**Product:** replaceable backup battery for a storage controller's cache

**Who and why**
- Storage-array makers and their service teams. When mains fails, the battery feeds the cache memory until unwritten data is saved to flash.

**Supply and data**
- 15 W for 45 minutes when new, and for 30 minutes after three years
- Host accepts 6.0 to 8.8 V. Its charger gives up to 1 A, with the voltage set over a two-wire bus.
- Reports charge and health to the host

**Fit (datum: the host's M3 threaded hole, on the bay's centre line)**
- Flat floor 51 mm wide; 31 mm clear height
- Front wall 117 mm ahead of the hole and 4 mm high. A recess in it at floor level is 20.5 mm wide, 7 mm deep and 2.6 mm high.
- From the hole rearward, only the middle 17 mm is free at floor level, for 7 mm. With the controller open, the battery can be tilted in from above.
- Host's plug: 3.0 mm pitch, 2 x 5, latched, with three contacts each for supply and return. It comes from the front, over the wall, to a mouth 100 to 110 mm ahead of the hole.

**Loads and environment**
- Plug pushed in with up to 80 N
- 30 g shock in transit, fitted
- Air at 10 to 40 °C, no fan of its own
- Mass up to 200 g

**Safety**
- No single fault may lead to fire
- IEC 62133-2 and UN 38.3; flame-retardant plastics

**Service**
- Swapped with one screwdriver, without opening the battery

**Business**
- 50,000 a year, spares included
- Middle price: bought on cost, but a failure loses data

**Maker**
- A battery-pack firm with moulding, machining, sheet-metal work, die cutting, electronics assembly, welding and potting, and the usual suppliers of cells, connectors, hardware, films and adhesives

**Design reasoning**

## What the bay and the outage demand

15 W for 45 minutes is 11.3 Wh. At the host's lower limit of 6.0 V, 15 W draws 2.5 A, which sizes every conductor. The plug's 80 N pushes the battery rearward, so the host's screw must take it. A 30 g shock on 170 g is 50 N.

| Energy store | At the brief's limits | Result |
|---|---|---|
| Supercapacitors, about 6 Wh/kg | 11.3 Wh weighs about 1.9 kg | far too heavy |
| Six nickel-metal hydride AA cells | about 162 g, before a 56 g base | over 200 g |
| Two lithium-ion pouches | light enough | soft; need a rigid case |
| Two 18650 lithium-ion cells in series | 88 g, 7.3 V x 2.05 Ah = 15.0 Wh | chosen |

## Fitting two cells and a board into 31 mm

Cells of 18.6 x 65 mm do not fit end to end (130 mm against 117), across the bay (65 against 51) or stacked (37.2 against 31). Side by side with a 0.5 mm barrier they take 37.7 mm.

A board at the cells' end would lower the pack, but the cells would then need a cradle of their own. Under the cells, a 40 x 99.5 mm board carries them and leaves its ends free for the connector and screws. The height adds up: 1.2 carrier + 3.8 gap + 1.6 board + 2.0 foam + 0.2 liner + 18.6 cell + 0.2 wrap = 27.6 mm.

A moulded case would also fit, but it needs two mouldings and a closing step. One shrink tube binds cells and board and insulates them. It protects less against a sharp blow, and that risk stays open: the cans are steel, and UN 38.3 allows such a cell no fire when 9.1 kg falls 0.61 m onto a bar across it, 9.1 x 9.81 x 0.61 = 54 J. Falling 1 m, this battery brings 0.17 x 9.81 = 1.7 J and a 0.5 kg tool 4.9 J. But that cell is only half charged, and a dent from a fall or a dropped tool could still start a fire. Both falls, the battery's and the tool's, are therefore tested at full charge before release, and the tube is printed "If dented, do not use: scrap as lithium waste". If either fall starts a fire, the pack needs a rigid cover over the cells, for which the bay leaves 31 - 27.6 = 3.4 mm.

## Holding on with one screw

The carrier is a 50.5 x 115 mm plate with a tab at the front and an ear at the rear. The tab enters the recess and the host's screw passes through a 3.4 mm hole in the ear.

A flat 1.2 mm tab could lift 1.4 mm in the recess. Doubling the plate's thickness would cure that but add 56 g, which breaks the mass limit. I step the tab up by 1.3 mm instead, so its top lies at 2.5 mm under the 2.6 mm roof.

The plug pushes 10.3 mm above the floor, which lifts the tab with only 80 x 10.3 / 123 = 7 N. On the ear's hole it bears 80 / (3 x 1.2) = 22 MPa.

## From plug to carrier

The right-angle header has two 3 mm pegs in the board, which bear 80 / (2 x 3 x 1.6) = 8 MPa. Four M3 screws hold the board to clinched standoffs. At 0.5 N m each clamps about 0.5 / (0.2 x 0.003) = 830 N. Friction at 0.15 then holds about 500 N, well over 80 N. Toothed washers resist loosening.

The header's solder tails end 2.2 mm above the carrier. A film under the board, bowed over two foam pads, covers them.

## Keeping live metal apart

The cells lie in opposite directions, so one strap joins them at the front and two tabs reach the board at the rear. The strap's narrow tail gives the circuit the midpoint voltage.

A fuse on the board cannot protect what lies ahead of it. That part relies on insulation: a barrier between the cans, a paper ring round each positive cap, covers over the cell ends, and silicone paste over the soldered feet.

The strips are 0.25 x 10 mm nickel-plated steel. Beside the weld slit, 9.2 x 0.25 = 2.3 mm² remains. Copper is hard to resistance-weld to a steel can, and pure nickel costs more. Steel's higher resistance is affordable: all three strips together stay under about 3 mΩ, or 2.5² x 0.003 = 0.02 W.

## Cells that may settle without pulling on solder

Foam pads hold the liner, with the cells on it, 2 mm above the board, clear of its parts. A bead of paste 60 mm long bonds both cells to the liner over both pads and beds the thermistor 0.5 mm from each can. The strips' bent feet give as the foam settles.

## The circuit

The board carries a gauge, charge and discharge switches, a fuse and a shunt, none of them drawn. A second, independent protector blows the fuse if a cell is overcharged. Charging stops at 45 °C and discharge at 60 °C.

The cells could each go down to 2.75 V, but that is 5.5 V for the pair, 0.5 V too low for the host. The gauge therefore opens the discharge switch when the pair falls to 6.2 V, or either cell to 2.75 V. I allow 50 mΩ from cells to plug, which costs 2.5 x 0.05 = 0.13 V and leaves about 6.07 V.

## Pieces and processes at 50,000 a year

| Piece | Material | Process and what it asks |
|---|---|---|
| Carrier | galvanised steel DX51D, 1.2 mm | progressive die; one thickness, 1.5 mm inside bends |
| Board | FR4, 1.6 mm | etched, drilled, routed; parts placed and reflowed |
| Strap, tabs | steel DC01, 0.25 mm, nickel-plated | stamped, bent, then plated; resistance-welded |
| Liner, under sheet | flame-retardant polycarbonate, 0.2 mm | die cut; simple outlines, gentle bends |
| End covers | the same, 0.5 mm | die cut, adhesive-backed |
| Rings, barrier | insulating paper, 0.25 and 0.5 mm | die cut, adhesive-backed |
| Foam pads | firm flame-retardant foam, 2 mm | die cut; one shape in four places |

Bought: cells, chips and other circuit parts, header, thermistor, standoffs, M3 x 6 screws, washers, silicone paste and PET shrink tube, printed with the warning. The tube's girth is 144 mm for a pack of about 116, so it slides on easily. Once shrunk, it ends 3 mm short of the standoffs and leaves the screws free.

## Order of assembly

1. Press the standoffs into the carrier.
2. Solder the header to the board; add the upper pads, liner, thermistor and bead.
3. Join the cells on the barrier, add the rings, and weld on the strap and tabs.
4. Set the cells on the bead with a slip of film under each foot. Solder negative, midpoint, then positive.
5. Add the end covers, the paste over the joints, the lower pads and the under sheet.
6. Shrink the tube. It passes under the board, so this comes before mounting.
7. Screw the pack to the carrier.

## Check against the brief

| Target | Verdict |
|---|---|
| 6.0 to 8.8 V | upper limit met: 8.4 V full; lower limit not yet shown: the gauge's cut-off at 6.2 V leaves about 6.07 V at the plug; the 50 mΩ allowed between them to be measured on the built board, and above 0.2 / 2.5 = 80 mΩ the cut-off must rise |
| 45 minutes new | not shown: on the cells' rating 15.0 Wh / 15 W = 60 minutes, about 55 after losses, of which the cut-off at 6.2 V may leave up to 10 unused, so 45 with nothing to spare; to be tested at 10 °C, down to that cut-off; if it falls short, the cells must be of higher capacity |
| 30 minutes after three years | to be tested down to the same cut-off; needs about 55% of the capacity left, plus what the cut-off leaves unused |
| Charging and reporting | to be tested |
| Bay | met in plan and overall height: 50.5 mm wide, 27.6 mm high; ear 14 mm wide, ending 6 mm behind the hole; tab ends 123.2 mm ahead of the hole, in a recess reaching 124; its top has only 0.1 mm under the roof, which the tolerances of sheet and step can use up: the step must be lowered or held closer, then checked on samples |
| Host's plug | met: 2 x 5 header at 3.0 mm pitch, mouth 105.6 mm ahead of the hole |
| 200 g | met: about 170 g, of which cells 88, carrier 56 and bare board 12; the circuit's parts add a few grams |
| 80 N | met by the sums above for pegs, screws and ear; the header's solder joints to be tested |
| 30 g shock | to be tested |
| 10 to 40 °C | to be tested; only 5 °C below the charge cut-off |
| Single-fault safety, IEC 62133-2, UN 38.3 | to be tested, drops at full charge included; first to be worked out for each insulator ahead of the fuse failing alone; the midpoint's track, unfused too, needs a resistor at its pad, not in the model yet |
| Flame-retardant plastics | met for films, foam, tube, header and paste; cell sleeves and thermistor coating to be confirmed |
| One screwdriver, battery unopened | met: one host screw |
| 50,000 a year | the processes suit it; times for soldering, paste and curing still to be worked out |
| Middle price | not costed |

Weak spots:
- A hard short pulls the cells' voltage down, so the gauge must live on a small capacitor until it opens the switch. I estimate 0.3 ms; this needs a test.
- The under sheet clears the outer header tails by only 0.2 mm, and they lie at or ahead of the wrap's front end. The film must keep its bow there unaided; if it touches them on samples, the tails must be clipped shorter.
- Cells cannot be replaced singly; the whole battery is the spare.

design.py (build123d, millimetres) builds the pieces and their assembly, and ends with product, the parts list, where each made piece names the folder of its shop programs. Its other words: bodies: what moves as one, the first standing still; joins: how the copies of a body hold; flexible: thin and springy; order: each copy with the way it comes from, and how far; part_of: the larger machine; in_place: wound, tied or threaded where it sits; yearly: how many are made in a year; spec: the ratings, loads, sizes and flows of such a product; tools: tool points with their payload.

FILE: design.py
"""Cache backup battery for a storage controller: two 18650 cells in series, 7.3 V, 2050 mAh."""
from math import radians, sqrt, tan

from build123d import *


CARRIER_W, CARRIER_L, CARRIER_T, CARRIER_R = 50.5, 115, 1.2, 3
TONGUE_W, TONGUE_L, TONGUE_R, TONGUE_ROOT_R = 20, 7.2, 2, 0.6
JOGGLE_AT, JOGGLE_RISE, JOGGLE_ANGLE, JOGGLE_R = 1.5, 1.3, 32, 1.5
# The tab hooks under the bay's front edge; the host's M3 screw, through an ear, holds the rear down and takes the plug's push
EAR_W, EAR_END, EAR_R, EAR_HOLE_Y, EAR_HOLE_D = 14, 122, 3, 116, 3.4  # ISO 273 clearance hole

# Board and its M3 fixings
BOARD_W, BOARD_L, BOARD_T, BOARD_R, BOARD_FRONT = 40, 99.5, 1.6, 5, 10
BOARD_Y = BOARD_FRONT + BOARD_L / 2
CELL_Y, SCREW_DX, SCREW_DY = 61, 32, 87.5  # cells and wrap lie midway between the screws
SCREW_XY = [(i * SCREW_DX / 2, CELL_Y + j * SCREW_DY / 2) for j in (-1, 1) for i in (-1, 1)]
THREAD_D, SCREW_HOLE_D, SCREW_L, TIP_CHAMFER = 3, 3.2, 6, 0.35
HEAD_D, HEAD_H, HEAD_RIM_H, HEAD_TOP_D, HEAD_R, RECESS_D, RECESS_W, RECESS_DEPTH = 5.6, 2.4, 1, 3, 2.2, 3, 0.7, 1.7
STANDOFF_D, STANDOFF_L, CLINCH_HOLE_D = 4.2, 5, 4.22
WASHER_D, WASHER_ROOT_D, WASHER_T, WASHER_TEETH, TOOTH_W, TOOTH_T, TOOTH_TWIST = 6, 4.6, 0.4, 9, 1, 0.35, 20
BOARD_TOP = STANDOFF_L + BOARD_T

# Header: Micro-Fit 3.0 type 43045-1000, dual row, 10 circuits, right angle; sizes from its mouth and the board's top
HEADER_Y, HEADER_W, HEADER_L, HEADER_H, HEADER_RIB = 10.4, 18.65, 9.9, 7.4, 0.3
PITCH, CAVITY, CAVITY_DEPTH, CAVITY_KEY = 3, 2.6, 7, 0.7
PIN_X = [i * PITCH for i in range(-2, 3)]
PIN_Z = [HEADER_H / 2 - PITCH / 2, HEADER_H / 2 + PITCH / 2]
TAIL_Y = [8.92, 8.92 + PITCH]
PIN, PIN_TIP, PIN_HOLE_D, TAIL_L = 0.64, 2.3, 1.02, 3.18
PEG_X, PEG_Y, PEG_D, PEG_L = 3.85, 4.6, 3, 2.5  # split snap pegs, drawn plain
KEY_SIDES = [(-1, 1, -1, -1, 0), (-1, 1, 1, 1, 1)]  # which lower corner of each cavity is chamfered
RAMP_W, RAMP_L, RAMP_H, RAMP_TOP_L = 1.4, 2.8, 1.4, 0.6
HEADER_CHAMFER, RIB_L, PIN_SLOT_W, PIN_BEND_R, GROOVE_DEPTH = 1.3, 1.7, 1, 0.3, 0.9
GROOVE_STEPS = [(HEADER_CHAMFER, 5.2), (5.3, 2.2), (HEADER_L - RIB_L, 1.2)]  # length and height, along each side
MARK_Y, MARK_Z, MARK_D, MARK_DEPTH, REAR_GROOVE_L, REAR_GROOVE_H = 6.6, 5.5, 0.9, 0.1, 1.1, 2.2

# Cells, IEC 61960 size 19/66, flat-topped for welding and drawn at their largest, and what lies between them and the board
CELL_D, CELL_L, CELL_EDGE_R, CAP_D, CRIMP_D, CRIMP_DEPTH = 18.6, 65, 0.5, 8, 11, 1.2
BARRIER_L, BARRIER_H, BARRIER_T = 64, 6, 0.5
CELL_X, CELL_FRONT, CELL_REAR = (CELL_D + BARRIER_T) / 2, CELL_Y - CELL_L / 2, CELL_Y + CELL_L / 2
FILM_T = 0.2
PAD_W, PAD_L, PAD_T, PAD_R, PAD_DY, UNDER_PAD_DY = 34, 8, 2, 1, 52, 40
LINER_TOP = BOARD_TOP + PAD_T + FILM_T
CELL_Z = LINER_TOP + CELL_D / 2
CELL_RISE = CELL_Z - BOARD_TOP
LINER_W, LINER_FRONT, LINER_KNEE, LINER_REAR, LINER_BEND_R, NOTCH_R = 36.5, 22, 27.3, CELL_REAR - 0.5, 3, 7.6
WINDOW_D = 3.5  # for the thermistor's leads
RING_D, RING_HOLE_D, RING_T = 17.5, 9, 0.25
COVER_W, COVER_H, COVER_T = 36.8, 18.2, 0.5
NTC_D, NTC_L, NTC_END_R, NTC_GAP = 2.4, 5, 0.8, 0.5  # the gap to each cell is filled by the bead
NTC_PITCH, NTC_LEAD_D, NTC_HOLE_D, NTC_LEAD_OUT = 2.5, 0.4, 0.7, 0.9  # leads clipped after soldering
NTC_Z = CELL_Z - sqrt(((CELL_D + NTC_D) / 2 + NTC_GAP) ** 2 - CELL_X**2)
BEAD_W, BEAD_L = 10, PAD_DY + PAD_L

# Strap and tabs: welded to the cells at their dimples; their bent feet are soldered on pads on top of the board, and give as the foam settles
STRIP_T, STRIP_W, STRIP_R, SENSE_W, SLIT_W, SLIT_L = 0.25, 10, 2, 3, 0.8, 4  # 2.3 mm2 beside a slit, for 2.5 A in plated steel
DIMPLE_D, DIMPLE_H, FOOT_L, FOOT_BEND_R, FOOT_R = 5.5, 0.3, 3, 0.8, 0.5
STRAP_Y, TAB_Y = CELL_FRONT - DIMPLE_H, CELL_REAR + DIMPLE_H
POTTING_R, MID_POTTING_R, POTTING_OUT = 4.2, 3, 1.2  # the beads' axes lie so far outside the strips

# Under sheet: a flat film, which the wrap bows over two foam pads; they hold it off the solder tails
SHEET_HOLE_D = 5
BOW_R = ((BOARD_W / 2) ** 2 + PAD_T**2) / (2 * PAD_T)
BOW_Z = STANDOFF_L - PAD_T + BOW_R  # the bow's centre

# Wrap: a shrink sleeve, whose ends draw in round the cells
WRAP_L, WRAP_TOP_L, WRAP_END_R, WRAP_SHOULDER_R, WRAP_EDGE_R, WRAP_LEAN = 77, 68.4, 51, 1.3, 0.3, 6
MOUTH_TOP_X, MOUTH_TOP_Z, MOUTH_R = 11, 22.4, 12
CELL_TOP = CELL_Z + CELL_D / 2
CROWN_X = CELL_X + CELL_D / 2 * tan(radians(45 - WRAP_LEAN / 2))  # where top and side would meet

# Middle lines of the bent sheets: (along, height)
JOGGLE_END = JOGGLE_AT + JOGGLE_RISE / tan(radians(JOGGLE_ANGLE))
CARRIER_LINE = [(y, z + CARRIER_T / 2) for y, z in ((-TONGUE_L, JOGGLE_RISE), (-JOGGLE_END, JOGGLE_RISE), (-JOGGLE_AT, 0), (EAR_END, 0))]
LINER_LINE = [(y, z + FILM_T / 2) for y, z in ((LINER_FRONT, 0), (LINER_KNEE, PAD_T), (LINER_REAR, PAD_T))]
STRIP_LINE = [(STRIP_W / 2, STRIP_T / 2), (STRIP_T / 2 - CELL_RISE, STRIP_T / 2), (STRIP_T / 2 - CELL_RISE, FOOT_L)]
UP = (Align.CENTER, Align.CENTER, Align.MIN)
FORWARD, BACKWARD = (90, 0, 0), (90, 180, 0)


def bent_section(line, radii, t):
    """The edge view of a sheet bent to these inside radii."""
    with BuildSketch() as section:
        with BuildLine():
            FilletPolyline(*line, radius=[r + t / 2 for r in radii])
        trace(line_width=t)
    return section.sketch


def rounded_section(corners):
    """A symmetric outline from the (x, y, radius) of its right half, listed upward."""
    corners = corners + [(-x, y, r) for x, y, r in reversed(corners)]
    with BuildSketch() as section:
        Polygon(*[c[:2] for c in corners], align=None)
        for x, y, r in corners:
            if r:
                fillet(section.vertices().sort_by_distance((x, y))[0], r)
    return section.sketch


def make_carrier():
    half, tongue, ear = CARRIER_W / 2, TONGUE_W / 2, EAR_W / 2
    with BuildPart() as carrier:
        with BuildSketch(Plane.YZ):
            add(bent_section(CARRIER_LINE, [JOGGLE_R] * 2, CARRIER_T))
        extrude(amount=half, both=True)
        with BuildSketch():
            add(rounded_section([(tongue, -TONGUE_L, TONGUE_R), (tongue, 0, TONGUE_ROOT_R), (half, 0, CARRIER_R),
                                 (half, CARRIER_L, CARRIER_R), (ear, CARRIER_L, EAR_R), (ear, EAR_END, EAR_R)]))
            with Locations(*SCREW_XY):
                Circle(CLINCH_HOLE_D / 2, mode=Mode.SUBTRACT)
            with Locations((0, EAR_HOLE_Y)):
                Circle(EAR_HOLE_D / 2, mode=Mode.SUBTRACT)
        extrude(amount=JOGGLE_RISE + CARRIER_T, mode=Mode.INTERSECT)
    return carrier.part


def make_board():
    with BuildPart() as board:
        with BuildSketch():
            with Locations((0, BOARD_Y)):
                RectangleRounded(BOARD_W, BOARD_L, BOARD_R)
            with Locations(*SCREW_XY):
                Circle(SCREW_HOLE_D / 2, mode=Mode.SUBTRACT)
            with Locations(*[(x, HEADER_Y + y) for x in PIN_X for y in TAIL_Y]):
                Circle(PIN_HOLE_D / 2, mode=Mode.SUBTRACT)
            with Locations((-PEG_X, HEADER_Y + PEG_Y), (PEG_X, HEADER_Y + PEG_Y)):
                Circle(PEG_D / 2, mode=Mode.SUBTRACT)
            with Locations((0, CELL_Y - NTC_PITCH / 2), (0, CELL_Y + NTC_PITCH / 2)):
                Circle(NTC_HOLE_D / 2, mode=Mode.SUBTRACT)
        extrude(amount=BOARD_T)
    return board.part


def make_under_sheet():
    with BuildPart() as sheet:
        with BuildSketch():
            RectangleRounded(BOARD_W, BOARD_L, BOARD_R)
            with Locations(*[(x, y - BOARD_Y) for x, y in SCREW_XY]):
                Circle(SHEET_HOLE_D / 2, mode=Mode.SUBTRACT)
        extrude(amount=STANDOFF_L)
        with BuildSketch(Plane.XZ):
            with Locations((0, BOW_Z)):
                Circle(BOW_R + FILM_T)
                Circle(BOW_R, mode=Mode.SUBTRACT)
        extrude(amount=BOARD_L, both=True, mode=Mode.INTERSECT)
    return sheet.part


def make_foam_pad():
    """Adhesive foam that holds liner and cells clear of the board's parts, and the under sheet clear of its tails."""
    with BuildPart() as pad:
        with BuildSketch():
            RectangleRounded(PAD_W, PAD_L, PAD_R)
        extrude(amount=PAD_T)
    return pad.part


def make_liner():
    with BuildPart() as liner:
        with BuildSketch(Plane.YZ):
            add(bent_section(LINER_LINE, [LINER_BEND_R], FILM_T))
        extrude(amount=LINER_W / 2, both=True)
        with BuildSketch():
            with Locations((0, LINER_FRONT)):
                Circle(NOTCH_R)
            with Locations((0, CELL_Y)):
                Circle(WINDOW_D / 2)
        extrude(amount=PAD_T + FILM_T, mode=Mode.SUBTRACT)
    return liner.part


def make_terminal_ring():
    """Keeps the strip on a positive cap off the can's rim."""
    with BuildPart() as ring:
        with BuildSketch():
            Circle(RING_D / 2)
            Circle(RING_HOLE_D / 2, mode=Mode.SUBTRACT)
        extrude(amount=RING_T)
    return ring.part


def make_cell_barrier():
    """Keeps the two cans apart, which differ by one cell's voltage."""
    with BuildPart() as barrier:
        with BuildSketch():
            RectangleRounded(BARRIER_H, BARRIER_L, PAD_R)
        extrude(amount=BARRIER_T)
    return barrier.part


# The right halves of tab and strap above their tails, y = 0 at the cells' axes
TAB_CORNERS = [(STRIP_W / 2, STRIP_W / 2, STRIP_R)]
STRAP_CORNERS = [(SENSE_W / 2, -STRIP_W / 2, FOOT_R), *[(CELL_X + STRIP_W / 2, j * STRIP_W / 2, STRIP_R) for j in (-1, 1)]]


def welding_strip(corners, dimples, slit_angle):
    """A dimple reaches through the terminal ring; its slit sends the welding current through the cell's end."""
    with BuildPart() as strip:
        with BuildSketch(Plane.YZ):
            add(bent_section(STRIP_LINE, [FOOT_BEND_R], STRIP_T))
        extrude(amount=CELL_D, both=True)
        with BuildSketch():
            add(rounded_section([(corners[0][0], -CELL_RISE, 0), *corners]))
        extrude(amount=FOOT_L, mode=Mode.INTERSECT)
        fillet(strip.edges().filter_by(Axis.Y).group_by(Axis.Z)[-1], FOOT_R)
        for z, mode in ((0, Mode.ADD), (STRIP_T, Mode.SUBTRACT)):
            with Locations(*[(x, 0, z - DIMPLE_H) for x in dimples]):
                Cone(DIMPLE_D / 2, DIMPLE_D / 2 + DIMPLE_H, DIMPLE_H, align=UP, mode=mode)
        with BuildSketch():
            with Locations(*[(x, 0) for x in dimples]):
                SlotOverall(SLIT_L, SLIT_W, rotation=slit_angle)
        extrude(amount=-DIMPLE_H, mode=Mode.SUBTRACT)
    return strip.part


def make_series_strap():
    return welding_strip(STRAP_CORNERS, (-CELL_X, CELL_X), 0)


def make_cell_tab():
    return welding_strip(TAB_CORNERS, (0,), 90)


def make_end_cover():
    with BuildPart() as cover:
        with BuildSketch():
            SlotOverall(COVER_W, COVER_H)
        extrude(amount=COVER_T)
    return cover.part


def hood(wall):
    """The wrap's top and sides, filled, wall outside its inner face. The ends sweep back from the board to a round shoulder on the cells."""
    with BuildPart() as body:
        with BuildSketch(Plane.XZ):
            add(rounded_section([(CROWN_X + CELL_TOP * tan(radians(WRAP_LEAN)), 0, 0), (CROWN_X, CELL_TOP, CELL_D / 2)]))
            if wall:
                offset(amount=wall, kind=Kind.INTERSECTION)
        extrude(amount=WRAP_L / 2 + CELL_D / 2, both=True)
        with Locations(*[(0, side * (WRAP_TOP_L / 2 + WRAP_END_R), CELL_TOP) for side in (-1, 1)]):
            Cylinder(WRAP_END_R - wall, 2 * BOARD_W, rotation=(0, 90, 0), mode=Mode.SUBTRACT)
        fillet([e for e in body.edges() if abs(e.center().Y) > 1 and e.center().Z > BOARD_TOP], WRAP_SHOULDER_R + wall)
    return body.part


def make_wrap():
    with BuildPart() as room:
        add(hood(0))
        with BuildSketch(Plane.XZ):  # the open mouths
            add(rounded_section([(BOARD_W / 2, 0, 0), (BOARD_W / 2, BOARD_TOP, 0), (MOUTH_TOP_X, MOUTH_TOP_Z, MOUTH_R)]))
        extrude(amount=WRAP_L, both=True)
        with Locations((0, 0, BOW_Z)):  # the floor lies tight on the under sheet
            Cylinder(BOW_R + FILM_T, 2 * WRAP_L, rotation=(90, 0, 0), mode=Mode.INTERSECT)
        sides = room.edges().filter_by(Axis.Y).sort_by(Axis.X)
        fillet([sides[0], sides[-1]], WRAP_EDGE_R)
    with BuildPart() as wrap:
        add(hood(FILM_T))
        with Locations((0, 0, BOW_Z)):
            Cylinder(BOW_R + 2 * FILM_T, WRAP_L, rotation=(90, 0, 0), mode=Mode.INTERSECT)
        sides = wrap.edges().filter_by(Axis.Y).sort_by(Axis.X)
        fillet([sides[0], sides[-1]], WRAP_EDGE_R + FILM_T)
        add(room.part, mode=Mode.SUBTRACT)
    return wrap.part


def make_header():
    with BuildPart() as header:
        with BuildSketch(Plane.XY.offset(HEADER_RIB)):
            Rectangle(HEADER_W, HEADER_L, align=(Align.CENTER, Align.MIN))
        extrude(amount=HEADER_H - 2 * HEADER_RIB)
        chamfer(header.edges().filter_by(Axis.Z).group_by(Axis.Y)[0], HEADER_CHAMFER)
        with Locations((0, HEADER_L - RIB_L / 2)), GridLocations(HEADER_W + 2 * HEADER_RIB - RIB_L, 0, 2, 1):
            Box(RIB_L, RIB_L, HEADER_H, align=UP)
        for length, height in GROOVE_STEPS:
            with Locations((0, length / 2, HEADER_H / 2)), GridLocations(HEADER_W, 0, 2, 1):
                Box(2 * GROOVE_DEPTH, length, height, mode=Mode.SUBTRACT)
        with Locations((0, HEADER_L, HEADER_H / 2)):
            Box(2 * HEADER_W, 2 * REAR_GROOVE_L, REAR_GROOVE_H, mode=Mode.SUBTRACT)
        with Locations((0, MARK_Y, MARK_Z)), GridLocations(HEADER_W, 0, 2, 1):  # ejector marks
            Cylinder(MARK_D / 2, 2 * MARK_DEPTH, rotation=(0, 90, 0), mode=Mode.SUBTRACT)
        with BuildSketch(Plane.YZ):  # the plug's latch rides up this ramp and drops behind it
            with Locations((0, HEADER_H - HEADER_RIB)):
                Polygon((0, 0), (RAMP_L, 0), (RAMP_L, RAMP_H), (RAMP_L - RAMP_TOP_L, RAMP_H), align=None)
        extrude(amount=RAMP_W / 2, both=True)
        with BuildSketch(Plane.XZ) as cavities:
            for z, sides in zip(PIN_Z, KEY_SIDES):
                for x, side in zip(PIN_X, sides):
                    with Locations((x, z)):
                        Rectangle(CAVITY, CAVITY)
                    if side:
                        chamfer(cavities.vertices().sort_by_distance((x + side * CAVITY / 2, z - CAVITY / 2))[0], CAVITY_KEY)
        extrude(amount=-CAVITY_DEPTH, mode=Mode.SUBTRACT)
        with Locations(*[(x, HEADER_L, 0) for x in PIN_X]):
            Box(PIN_SLOT_W, 2 * RIB_L, HEADER_H, align=UP, mode=Mode.SUBTRACT)
        with Locations(*[(x, 0, z) for x in PIN_X for z in PIN_Z]):
            Box(PIN, 2 * HEADER_L, PIN, mode=Mode.SUBTRACT)
        with Locations((-PEG_X, PEG_Y, -PEG_L), (PEG_X, PEG_Y, -PEG_L)):
            Cylinder(PEG_D / 2, PEG_L + HEADER_RIB, align=UP)
    return header.part


def make_header_pin(row):
    with BuildPart() as pin:
        with BuildSketch(Plane.YZ):
            add(bent_section([(PIN_TIP, PIN_Z[row]), (TAIL_Y[row], PIN_Z[row]), (TAIL_Y[row], -TAIL_L)], [PIN_BEND_R], PIN))
        extrude(amount=PIN / 2, both=True)
    return pin.part


def make_cell():
    with BuildPart() as cell:
        Cylinder(CELL_D / 2, CELL_L, align=UP)
        fillet(cell.edges().filter_by(GeomType.CIRCLE), CELL_EDGE_R)
        with BuildSketch(Plane.XY.offset(CELL_L)):  # the positive cap lies level with the can's crimped rim
            Circle(CRIMP_D / 2)
            Circle(CAP_D / 2, mode=Mode.SUBTRACT)
        extrude(amount=-CRIMP_DEPTH, mode=Mode.SUBTRACT)
    return cell.part


def make_thermistor():
    with BuildPart() as thermistor:
        Cylinder(NTC_D / 2, NTC_L, rotation=(90, 0, 0))
        fillet(thermistor.edges().filter_by(GeomType.CIRCLE), NTC_END_R)
        with GridLocations(0, NTC_PITCH, 1, 2):
            Cylinder(NTC_LEAD_D / 2, NTC_Z - STANDOFF_L + NTC_LEAD_OUT, align=(Align.CENTER, Align.CENTER, Align.MAX))
    return thermistor.part


def make_adhesive_bead():
    """Paste, as the cells squeeze it into their groove: it bonds them to the liner over both pads, and beds the thermistor."""
    with BuildPart() as bead:
        with BuildSketch(Plane.XZ):
            Rectangle(BEAD_W, (CELL_D - BARRIER_H) / 2, align=(Align.CENTER, Align.MIN))
            with Locations((-CELL_X, CELL_D / 2), (CELL_X, CELL_D / 2)):
                Circle(CELL_D / 2, mode=Mode.SUBTRACT)
        extrude(amount=BEAD_L / 2, both=True)
        with Locations((0, 0, NTC_Z - LINER_TOP)):
            add(make_thermistor(), mode=Mode.SUBTRACT)
    return bead.part


def potting(length, r, strip, places):
    """A bead of paste from board to end cover, which buries the feet and their pads: they lie ahead of the fuse."""
    cover, pad = make_end_cover(), make_foam_pad()
    with BuildPart() as paste:
        with BuildSketch():
            SlotCenterToCenter(length, 2 * r)
            split(bisect_by=Plane.ZX)
        revolve(axis=Axis.X, revolution_arc=180)
        with Locations(*[Location((x, -POTTING_OUT, CELL_RISE), BACKWARD) for x in places]):
            add(strip, mode=Mode.SUBTRACT)
        with Locations(Location((0, STRIP_T - POTTING_OUT, CELL_RISE), BACKWARD)):
            add(cover, mode=Mode.SUBTRACT)
        with Locations((0, STRIP_T - POTTING_OUT, PAD_T)):  # behind the cover it fills the gap under the liner
            Box(BOARD_W, r, r, align=(Align.CENTER, Align.MAX, Align.MIN), mode=Mode.SUBTRACT)
        with Locations((0, CELL_Y + PAD_DY / 2 - TAB_Y - POTTING_OUT)):  # as far as the foam pad
            add(pad, mode=Mode.SUBTRACT)
    return paste.part


def make_joint_potting():
    return potting(2 * CELL_X + STRIP_W, POTTING_R, make_cell_tab(), (-CELL_X, CELL_X))


def make_midpoint_potting():
    return potting(SENSE_W, MID_POTTING_R, make_series_strap(), (0,))


def make_standoff():
    with BuildPart() as standoff:
        Cylinder(STANDOFF_D / 2, STANDOFF_L, align=UP)
        Cylinder(THREAD_D / 2, STANDOFF_L, align=UP, mode=Mode.SUBTRACT)
    return standoff.part


def make_lock_washer():
    with BuildPart() as washer:
        Cylinder(WASHER_ROOT_D / 2, WASHER_T, align=UP)
        with Locations((0, 0, WASHER_T / 2)), PolarLocations(WASHER_ROOT_D / 2, WASHER_TEETH, start_angle=10):
            Box(WASHER_D - WASHER_ROOT_D, TOOTH_W, TOOTH_T, rotation=(TOOTH_TWIST, 0, 0))
        Cylinder(WASHER_D, WASHER_T, align=UP, mode=Mode.INTERSECT)  # the teeth, as the screw flattens them
        Cylinder(SCREW_HOLE_D / 2, WASHER_T, align=UP, mode=Mode.SUBTRACT)
    return washer.part

def make_screw():
    rim, top = (HEAD_D / 2, HEAD_RIM_H), (HEAD_TOP_D / 2, HEAD_H)
    with BuildPart() as screw:
        with BuildSketch(Plane.XZ):
            with BuildLine():
                Polyline(top, (0, HEAD_H), (0, -SCREW_L), (THREAD_D / 2, -SCREW_L), (THREAD_D / 2, 0), (HEAD_D / 2, 0), rim)
                RadiusArc(rim, top, -HEAD_R)
            make_face()
        revolve(axis=Axis.Z)
        chamfer(screw.edges().sort_by(Axis.Z)[0], TIP_CHAMFER)
        for plane in (Plane.XZ, Plane.YZ):  # cross recess
            with BuildSketch(plane):
                add(rounded_section([(RECESS_W / 2, HEAD_H - RECESS_DEPTH, 0), (RECESS_D / 2, HEAD_H, 0)]))
            extrude(amount=RECESS_W / 2, both=True, mode=Mode.SUBTRACT)
    return screw.part

if __name__ == "__main__":
    standoff, washer, screw, pad = make_standoff(), make_lock_washer(), make_screw(), make_foam_pad()
    cell, ring, tab, cover = make_cell(), make_terminal_ring(), make_cell_tab(), make_end_cover()
    lower_pin, upper_pin = make_header_pin(0), make_header_pin(1)
    assembly = Compound(children=[
        Location() * make_carrier(),  # Carrier-1
        *[Location((x, y, 0)) * standoff for x, y in SCREW_XY],  # Standoff
        Location((0, BOARD_Y, 0)) * make_under_sheet(),  # Under sheet-1
        Location((0, 0, STANDOFF_L)) * make_board(),  # Board-1
        Location((0, HEADER_Y, BOARD_TOP)) * make_header(),  # Header-1
        *[Location((x, HEADER_Y, BOARD_TOP)) * lower_pin for x in PIN_X],  # Lower header pin
        *[Location((x, HEADER_Y, BOARD_TOP)) * upper_pin for x in PIN_X],  # Upper header pin
        Location((0, CELL_Y, NTC_Z)) * make_thermistor(),  # Thermistor-1
        *[Location((0, CELL_Y + j * PAD_DY / 2, BOARD_TOP)) * pad for j in (-1, 1)],  # Foam pad
        *[Location((0, CELL_Y + j * UNDER_PAD_DY / 2, STANDOFF_L - PAD_T), (0, 0, 90)) * pad for j in (-1, 1)],  # Foam pad
        Location((0, 0, BOARD_TOP)) * make_liner(),  # Liner-1
        Location((0, CELL_Y, LINER_TOP)) * make_adhesive_bead(),  # Adhesive bead-1
        Location((-CELL_X, CELL_REAR, CELL_Z), FORWARD) * cell,  # Cell-1
        Location((CELL_X, CELL_FRONT, CELL_Z), BACKWARD) * cell,  # Cell-2
        Location((-BARRIER_T / 2, CELL_Y, CELL_Z), (0, 90, 0)) * make_cell_barrier(),  # Cell barrier-1
        Location((-CELL_X, CELL_FRONT, CELL_Z), FORWARD) * ring,  # Terminal ring-1
        Location((CELL_X, CELL_REAR, CELL_Z), BACKWARD) * ring,  # Terminal ring-2
        Location((0, STRAP_Y, CELL_Z), FORWARD) * make_series_strap(),  # Series strap-1
        *[Location((x, TAB_Y, CELL_Z), BACKWARD) * tab for x in (-CELL_X, CELL_X)],  # Cell tab
        Location((0, STRAP_Y - STRIP_T, CELL_Z), FORWARD) * cover,  # End cover-1
        Location((0, TAB_Y + STRIP_T, CELL_Z), BACKWARD) * cover,  # End cover-2
        Location((0, STRAP_Y - POTTING_OUT, BOARD_TOP), (0, 0, 180)) * make_midpoint_potting(),  # Midpoint potting-1
        Location((0, TAB_Y + POTTING_OUT, BOARD_TOP)) * make_joint_potting(),  # Joint potting-1
        Location((0, CELL_Y, 0)) * make_wrap(),  # Wrap-1
        *[Location((x, y, BOARD_TOP)) * washer for x, y in SCREW_XY],  # Lock washer
        *[Location((x, y, BOARD_TOP + WASHER_T)) * screw for x, y in SCREW_XY],  # Screw
    ])


def copies(name, count):
    return [f"{name}-{n + 1}" for n in range(count)]


HEADER = "right-angle power header, 3.0 mm pitch, 2 x 5, 5 A a pin"
HEADER_PINS = copies("Lower header pin", 5) + copies("Upper header pin", 5)
PASTE = {"bought": "non-slump RTV silicone adhesive paste, neutral cure, insulating, thermally conductive, V0", "material": "silicone", "finish": "black rubber"}
UPPER_PADS, UNDER_PADS = copies("Foam pad", 4)[:2], copies("Foam pad", 4)[2:]
ABOVE, BELOW, FRONT, REAR = [0, 0, 1], [0, 0, -1], [0, -1, 0], [0, 1, 0]
product = {
    "name": "Storage controller cache battery",
    "yearly": 50000,
    "pieces": {
        "Carrier": {"folder": "carrier", "material": "galvanised steel DX51D", "finish": "zinc steel"},
        "Board": {"folder": "board", "material": "FR4", "finish": "green"},
        "Under sheet": {"folder": "under_sheet", "material": "PC V0", "finish": "#ffffff plastic", "flexible": True},
        "Foam pad": {"folder": "foam_pad", "material": "foam", "finish": "black foam"},  # a firm, flame-retardant grade, 0.25 MPa at 25%
        "Liner": {"folder": "liner", "material": "PC V0", "finish": "#ffffff plastic"},
        "Terminal ring": {"folder": "terminal_ring", "material": "card", "finish": "#5f8f7a card"},  # insulating fish paper
        "Cell barrier": {"folder": "cell_barrier", "material": "card", "finish": "#5f8f7a card"},  # insulating fish paper
        "Series strap": {"folder": "series_strap", "material": "steel DC01", "finish": "nickel"},  # nickel-plated steel, like the cans it is welded to
        "Cell tab": {"folder": "cell_tab", "material": "steel DC01", "finish": "nickel"},
        "End cover": {"folder": "end_cover", "material": "PC V0", "finish": "black plastic"},
        "Wrap": {"bought": "heat-shrink tube, flame-retardant PET, lay-flat 72 x 0.15, 83 long, printed: If dented, do not use: scrap as lithium waste", "material": "PET", "finish": "#ffffff plastic", "grams": 2.5, "flexible": True},  # drawn as shrunk
        "Cell": {"bought": "lithium-ion cell 18650, flat top, 3.65 V, 2050 mAh", "material": "steel DC01", "finish": "#8d97a8 plastic", "grams": 44},  # the material is that of its sleeved can
        "Header": {"bought": HEADER, "material": "PA6-GF30 V0", "finish": "black plastic", "grams": 1.3},
        "Lower header pin": {"bought": HEADER, "material": "brass C260", "finish": "tin", "grams": 0.04},
        "Upper header pin": {"bought": HEADER, "material": "brass C260", "finish": "tin", "grams": 0.06},
        "Thermistor": {"bought": "NTC thermistor 10k, epoxy bead", "finish": "black plastic", "grams": 0.1},
        "Adhesive bead": {**PASTE, "grams": 3},  # all three are laid from one nozzle, stand as laid and cure in place
        "Joint potting": {**PASTE, "grams": 1.3},
        "Midpoint potting": {**PASTE, "grams": 0.2},
        "Standoff": {"bought": "STANDOFF M3x5"},  # self-clinching; its flush hexagon head and groove are not drawn
        "Lock washer": {"bought": "external tooth lock washer M3", "material": "spring steel", "finish": "zinc steel", "grams": 0.05},
        "Screw": {"bought": "ISO7045 M3x6", "material": "cold-heading steel C10C", "finish": "nickel"},
    },
    "bodies": {"battery": []},
    "joins": [
        *[[s, "Carrier-1", "press"] for s in copies("Standoff", 4)],  # clinched: the sheet flows into a groove, and the shank has no interference
        *[[c, "Board-1", "solder"] for c in [*HEADER_PINS, "Thermistor-1", "Series strap-1", "Cell tab-1", "Cell tab-2"]],
        *[[c, "Series strap-1", "weld"] for c in copies("Cell", 2)],  # resistance welds, four to a terminal
        *[[f"Cell-{n}", f"Cell tab-{n}", "weld"] for n in (1, 2)],
        *[[f"Cell-{n}", f"Terminal ring-{n}", "glue"] for n in (1, 2)],  # rings, barrier, pads and covers come with adhesive on them
        *[[c, "Cell barrier-1", "glue"] for c in copies("Cell", 2)],
        *[[p, c, "glue"] for p in UPPER_PADS for c in ("Board-1", "Liner-1")],
        *[[p, c, "glue"] for p in UNDER_PADS for c in ("Board-1", "Under sheet-1")],
        *[["Adhesive bead-1", c, "glue"] for c in ("Liner-1", "Thermistor-1", "Cell-1", "Cell-2")],
        ["End cover-1", "Series strap-1", "glue"],  # both covers are also pressed down onto the cells' ends, but drawn flat
        *[["End cover-2", t, "glue"] for t in copies("Cell tab", 2)],
        *[["Joint potting-1", c, "glue"] for c in ("Board-1", "End cover-2", *copies("Cell tab", 2))],
        *[["Midpoint potting-1", c, "glue"] for c in ("Board-1", "End cover-1", "Series strap-1")],
    ],
    "order": [
        {"put": ["Carrier-1"]},
        {"put": copies("Standoff", 4), "from": BELOW, "travel": 10},
        {"group": "pack", "steps": [
            {"put": ["Board-1"]},
            {"put": ["Header-1", *HEADER_PINS], "from": ABOVE, "travel": 15},
            {"put": UPPER_PADS, "from": ABOVE, "travel": 15},
            {"put": ["Liner-1"], "from": ABOVE, "travel": 20},
            {"put": ["Thermistor-1"], "from": ABOVE, "travel": 15},
            {"put": ["Adhesive bead-1"], "in_place": "poured"},
            {"group": "cells", "steps": [
                {"put": ["Cell-1"]},
                {"put": ["Cell barrier-1"], "from": [1, 0, 0], "travel": 10},
                {"put": ["Cell-2"], "from": [1, 0, 0], "travel": 20},
                {"put": ["Terminal ring-1"], "from": FRONT, "travel": 10},
                {"put": ["Terminal ring-2"], "from": REAR, "travel": 10},
                {"put": ["Series strap-1"], "from": FRONT, "travel": 10},
                {"put": copies("Cell tab", 2), "from": REAR, "travel": 10},
            ]},
            {"put": ["@cells"], "from": ABOVE, "travel": 25},  # a slip of film lies under each foot until it is soldered: minus, midpoint, plus
            {"put": ["End cover-1"], "path": [[0, -2, 0], [0, 0, 25]]},
            {"put": ["End cover-2"], "from": REAR, "travel": 20},
            {"put": ["Midpoint potting-1", "Joint potting-1"], "in_place": "poured"},
            {"put": UNDER_PADS, "from": BELOW, "travel": 10},
            {"put": ["Under sheet-1"], "from": BELOW, "travel": 10},
            {"put": ["Wrap-1"], "in_place": "shrunk"},  # it goes on with a fifth of its girth to spare, and is shrunk for seconds at 90 C
        ]},
        {"put": ["@pack"], "from": ABOVE, "travel": 20},
        {"put": copies("Lock washer", 4), "from": ABOVE, "travel": 25},
        {"put": copies("Screw", 4), "from": ABOVE, "travel": 30},
    ],
    "part_of": "storage array controller",
    "spec": {
        "size": [CARRIER_W, EAR_END + TONGUE_L, CELL_TOP + FILM_T], "grams": 170,
        "volts": 7.3, "watts": 14.6, "run_hours": 1,  # the cells' nominal one-hour rate; less at the plug, after losses and the gauge's cut-off at 6.2 V
        "mates": [["Header-1", "3.0 mm pitch power plug, 2 x 5"]],
        "swap": {"pull": REAR, "grip": "Wrap-1", "tools": True},  # the host's plug and screw come off first
        "amps": {"Series strap-1": 2.5, "Cell tab-1": 2.5, "Cell tab-2": 2.5},  # at the end of discharge
        "loads": [{"on": "Header-1", "newtons": 80, "way": REAR, "at": [0, HEADER_Y, BOARD_TOP + HEADER_H / 2]}],
    },
}
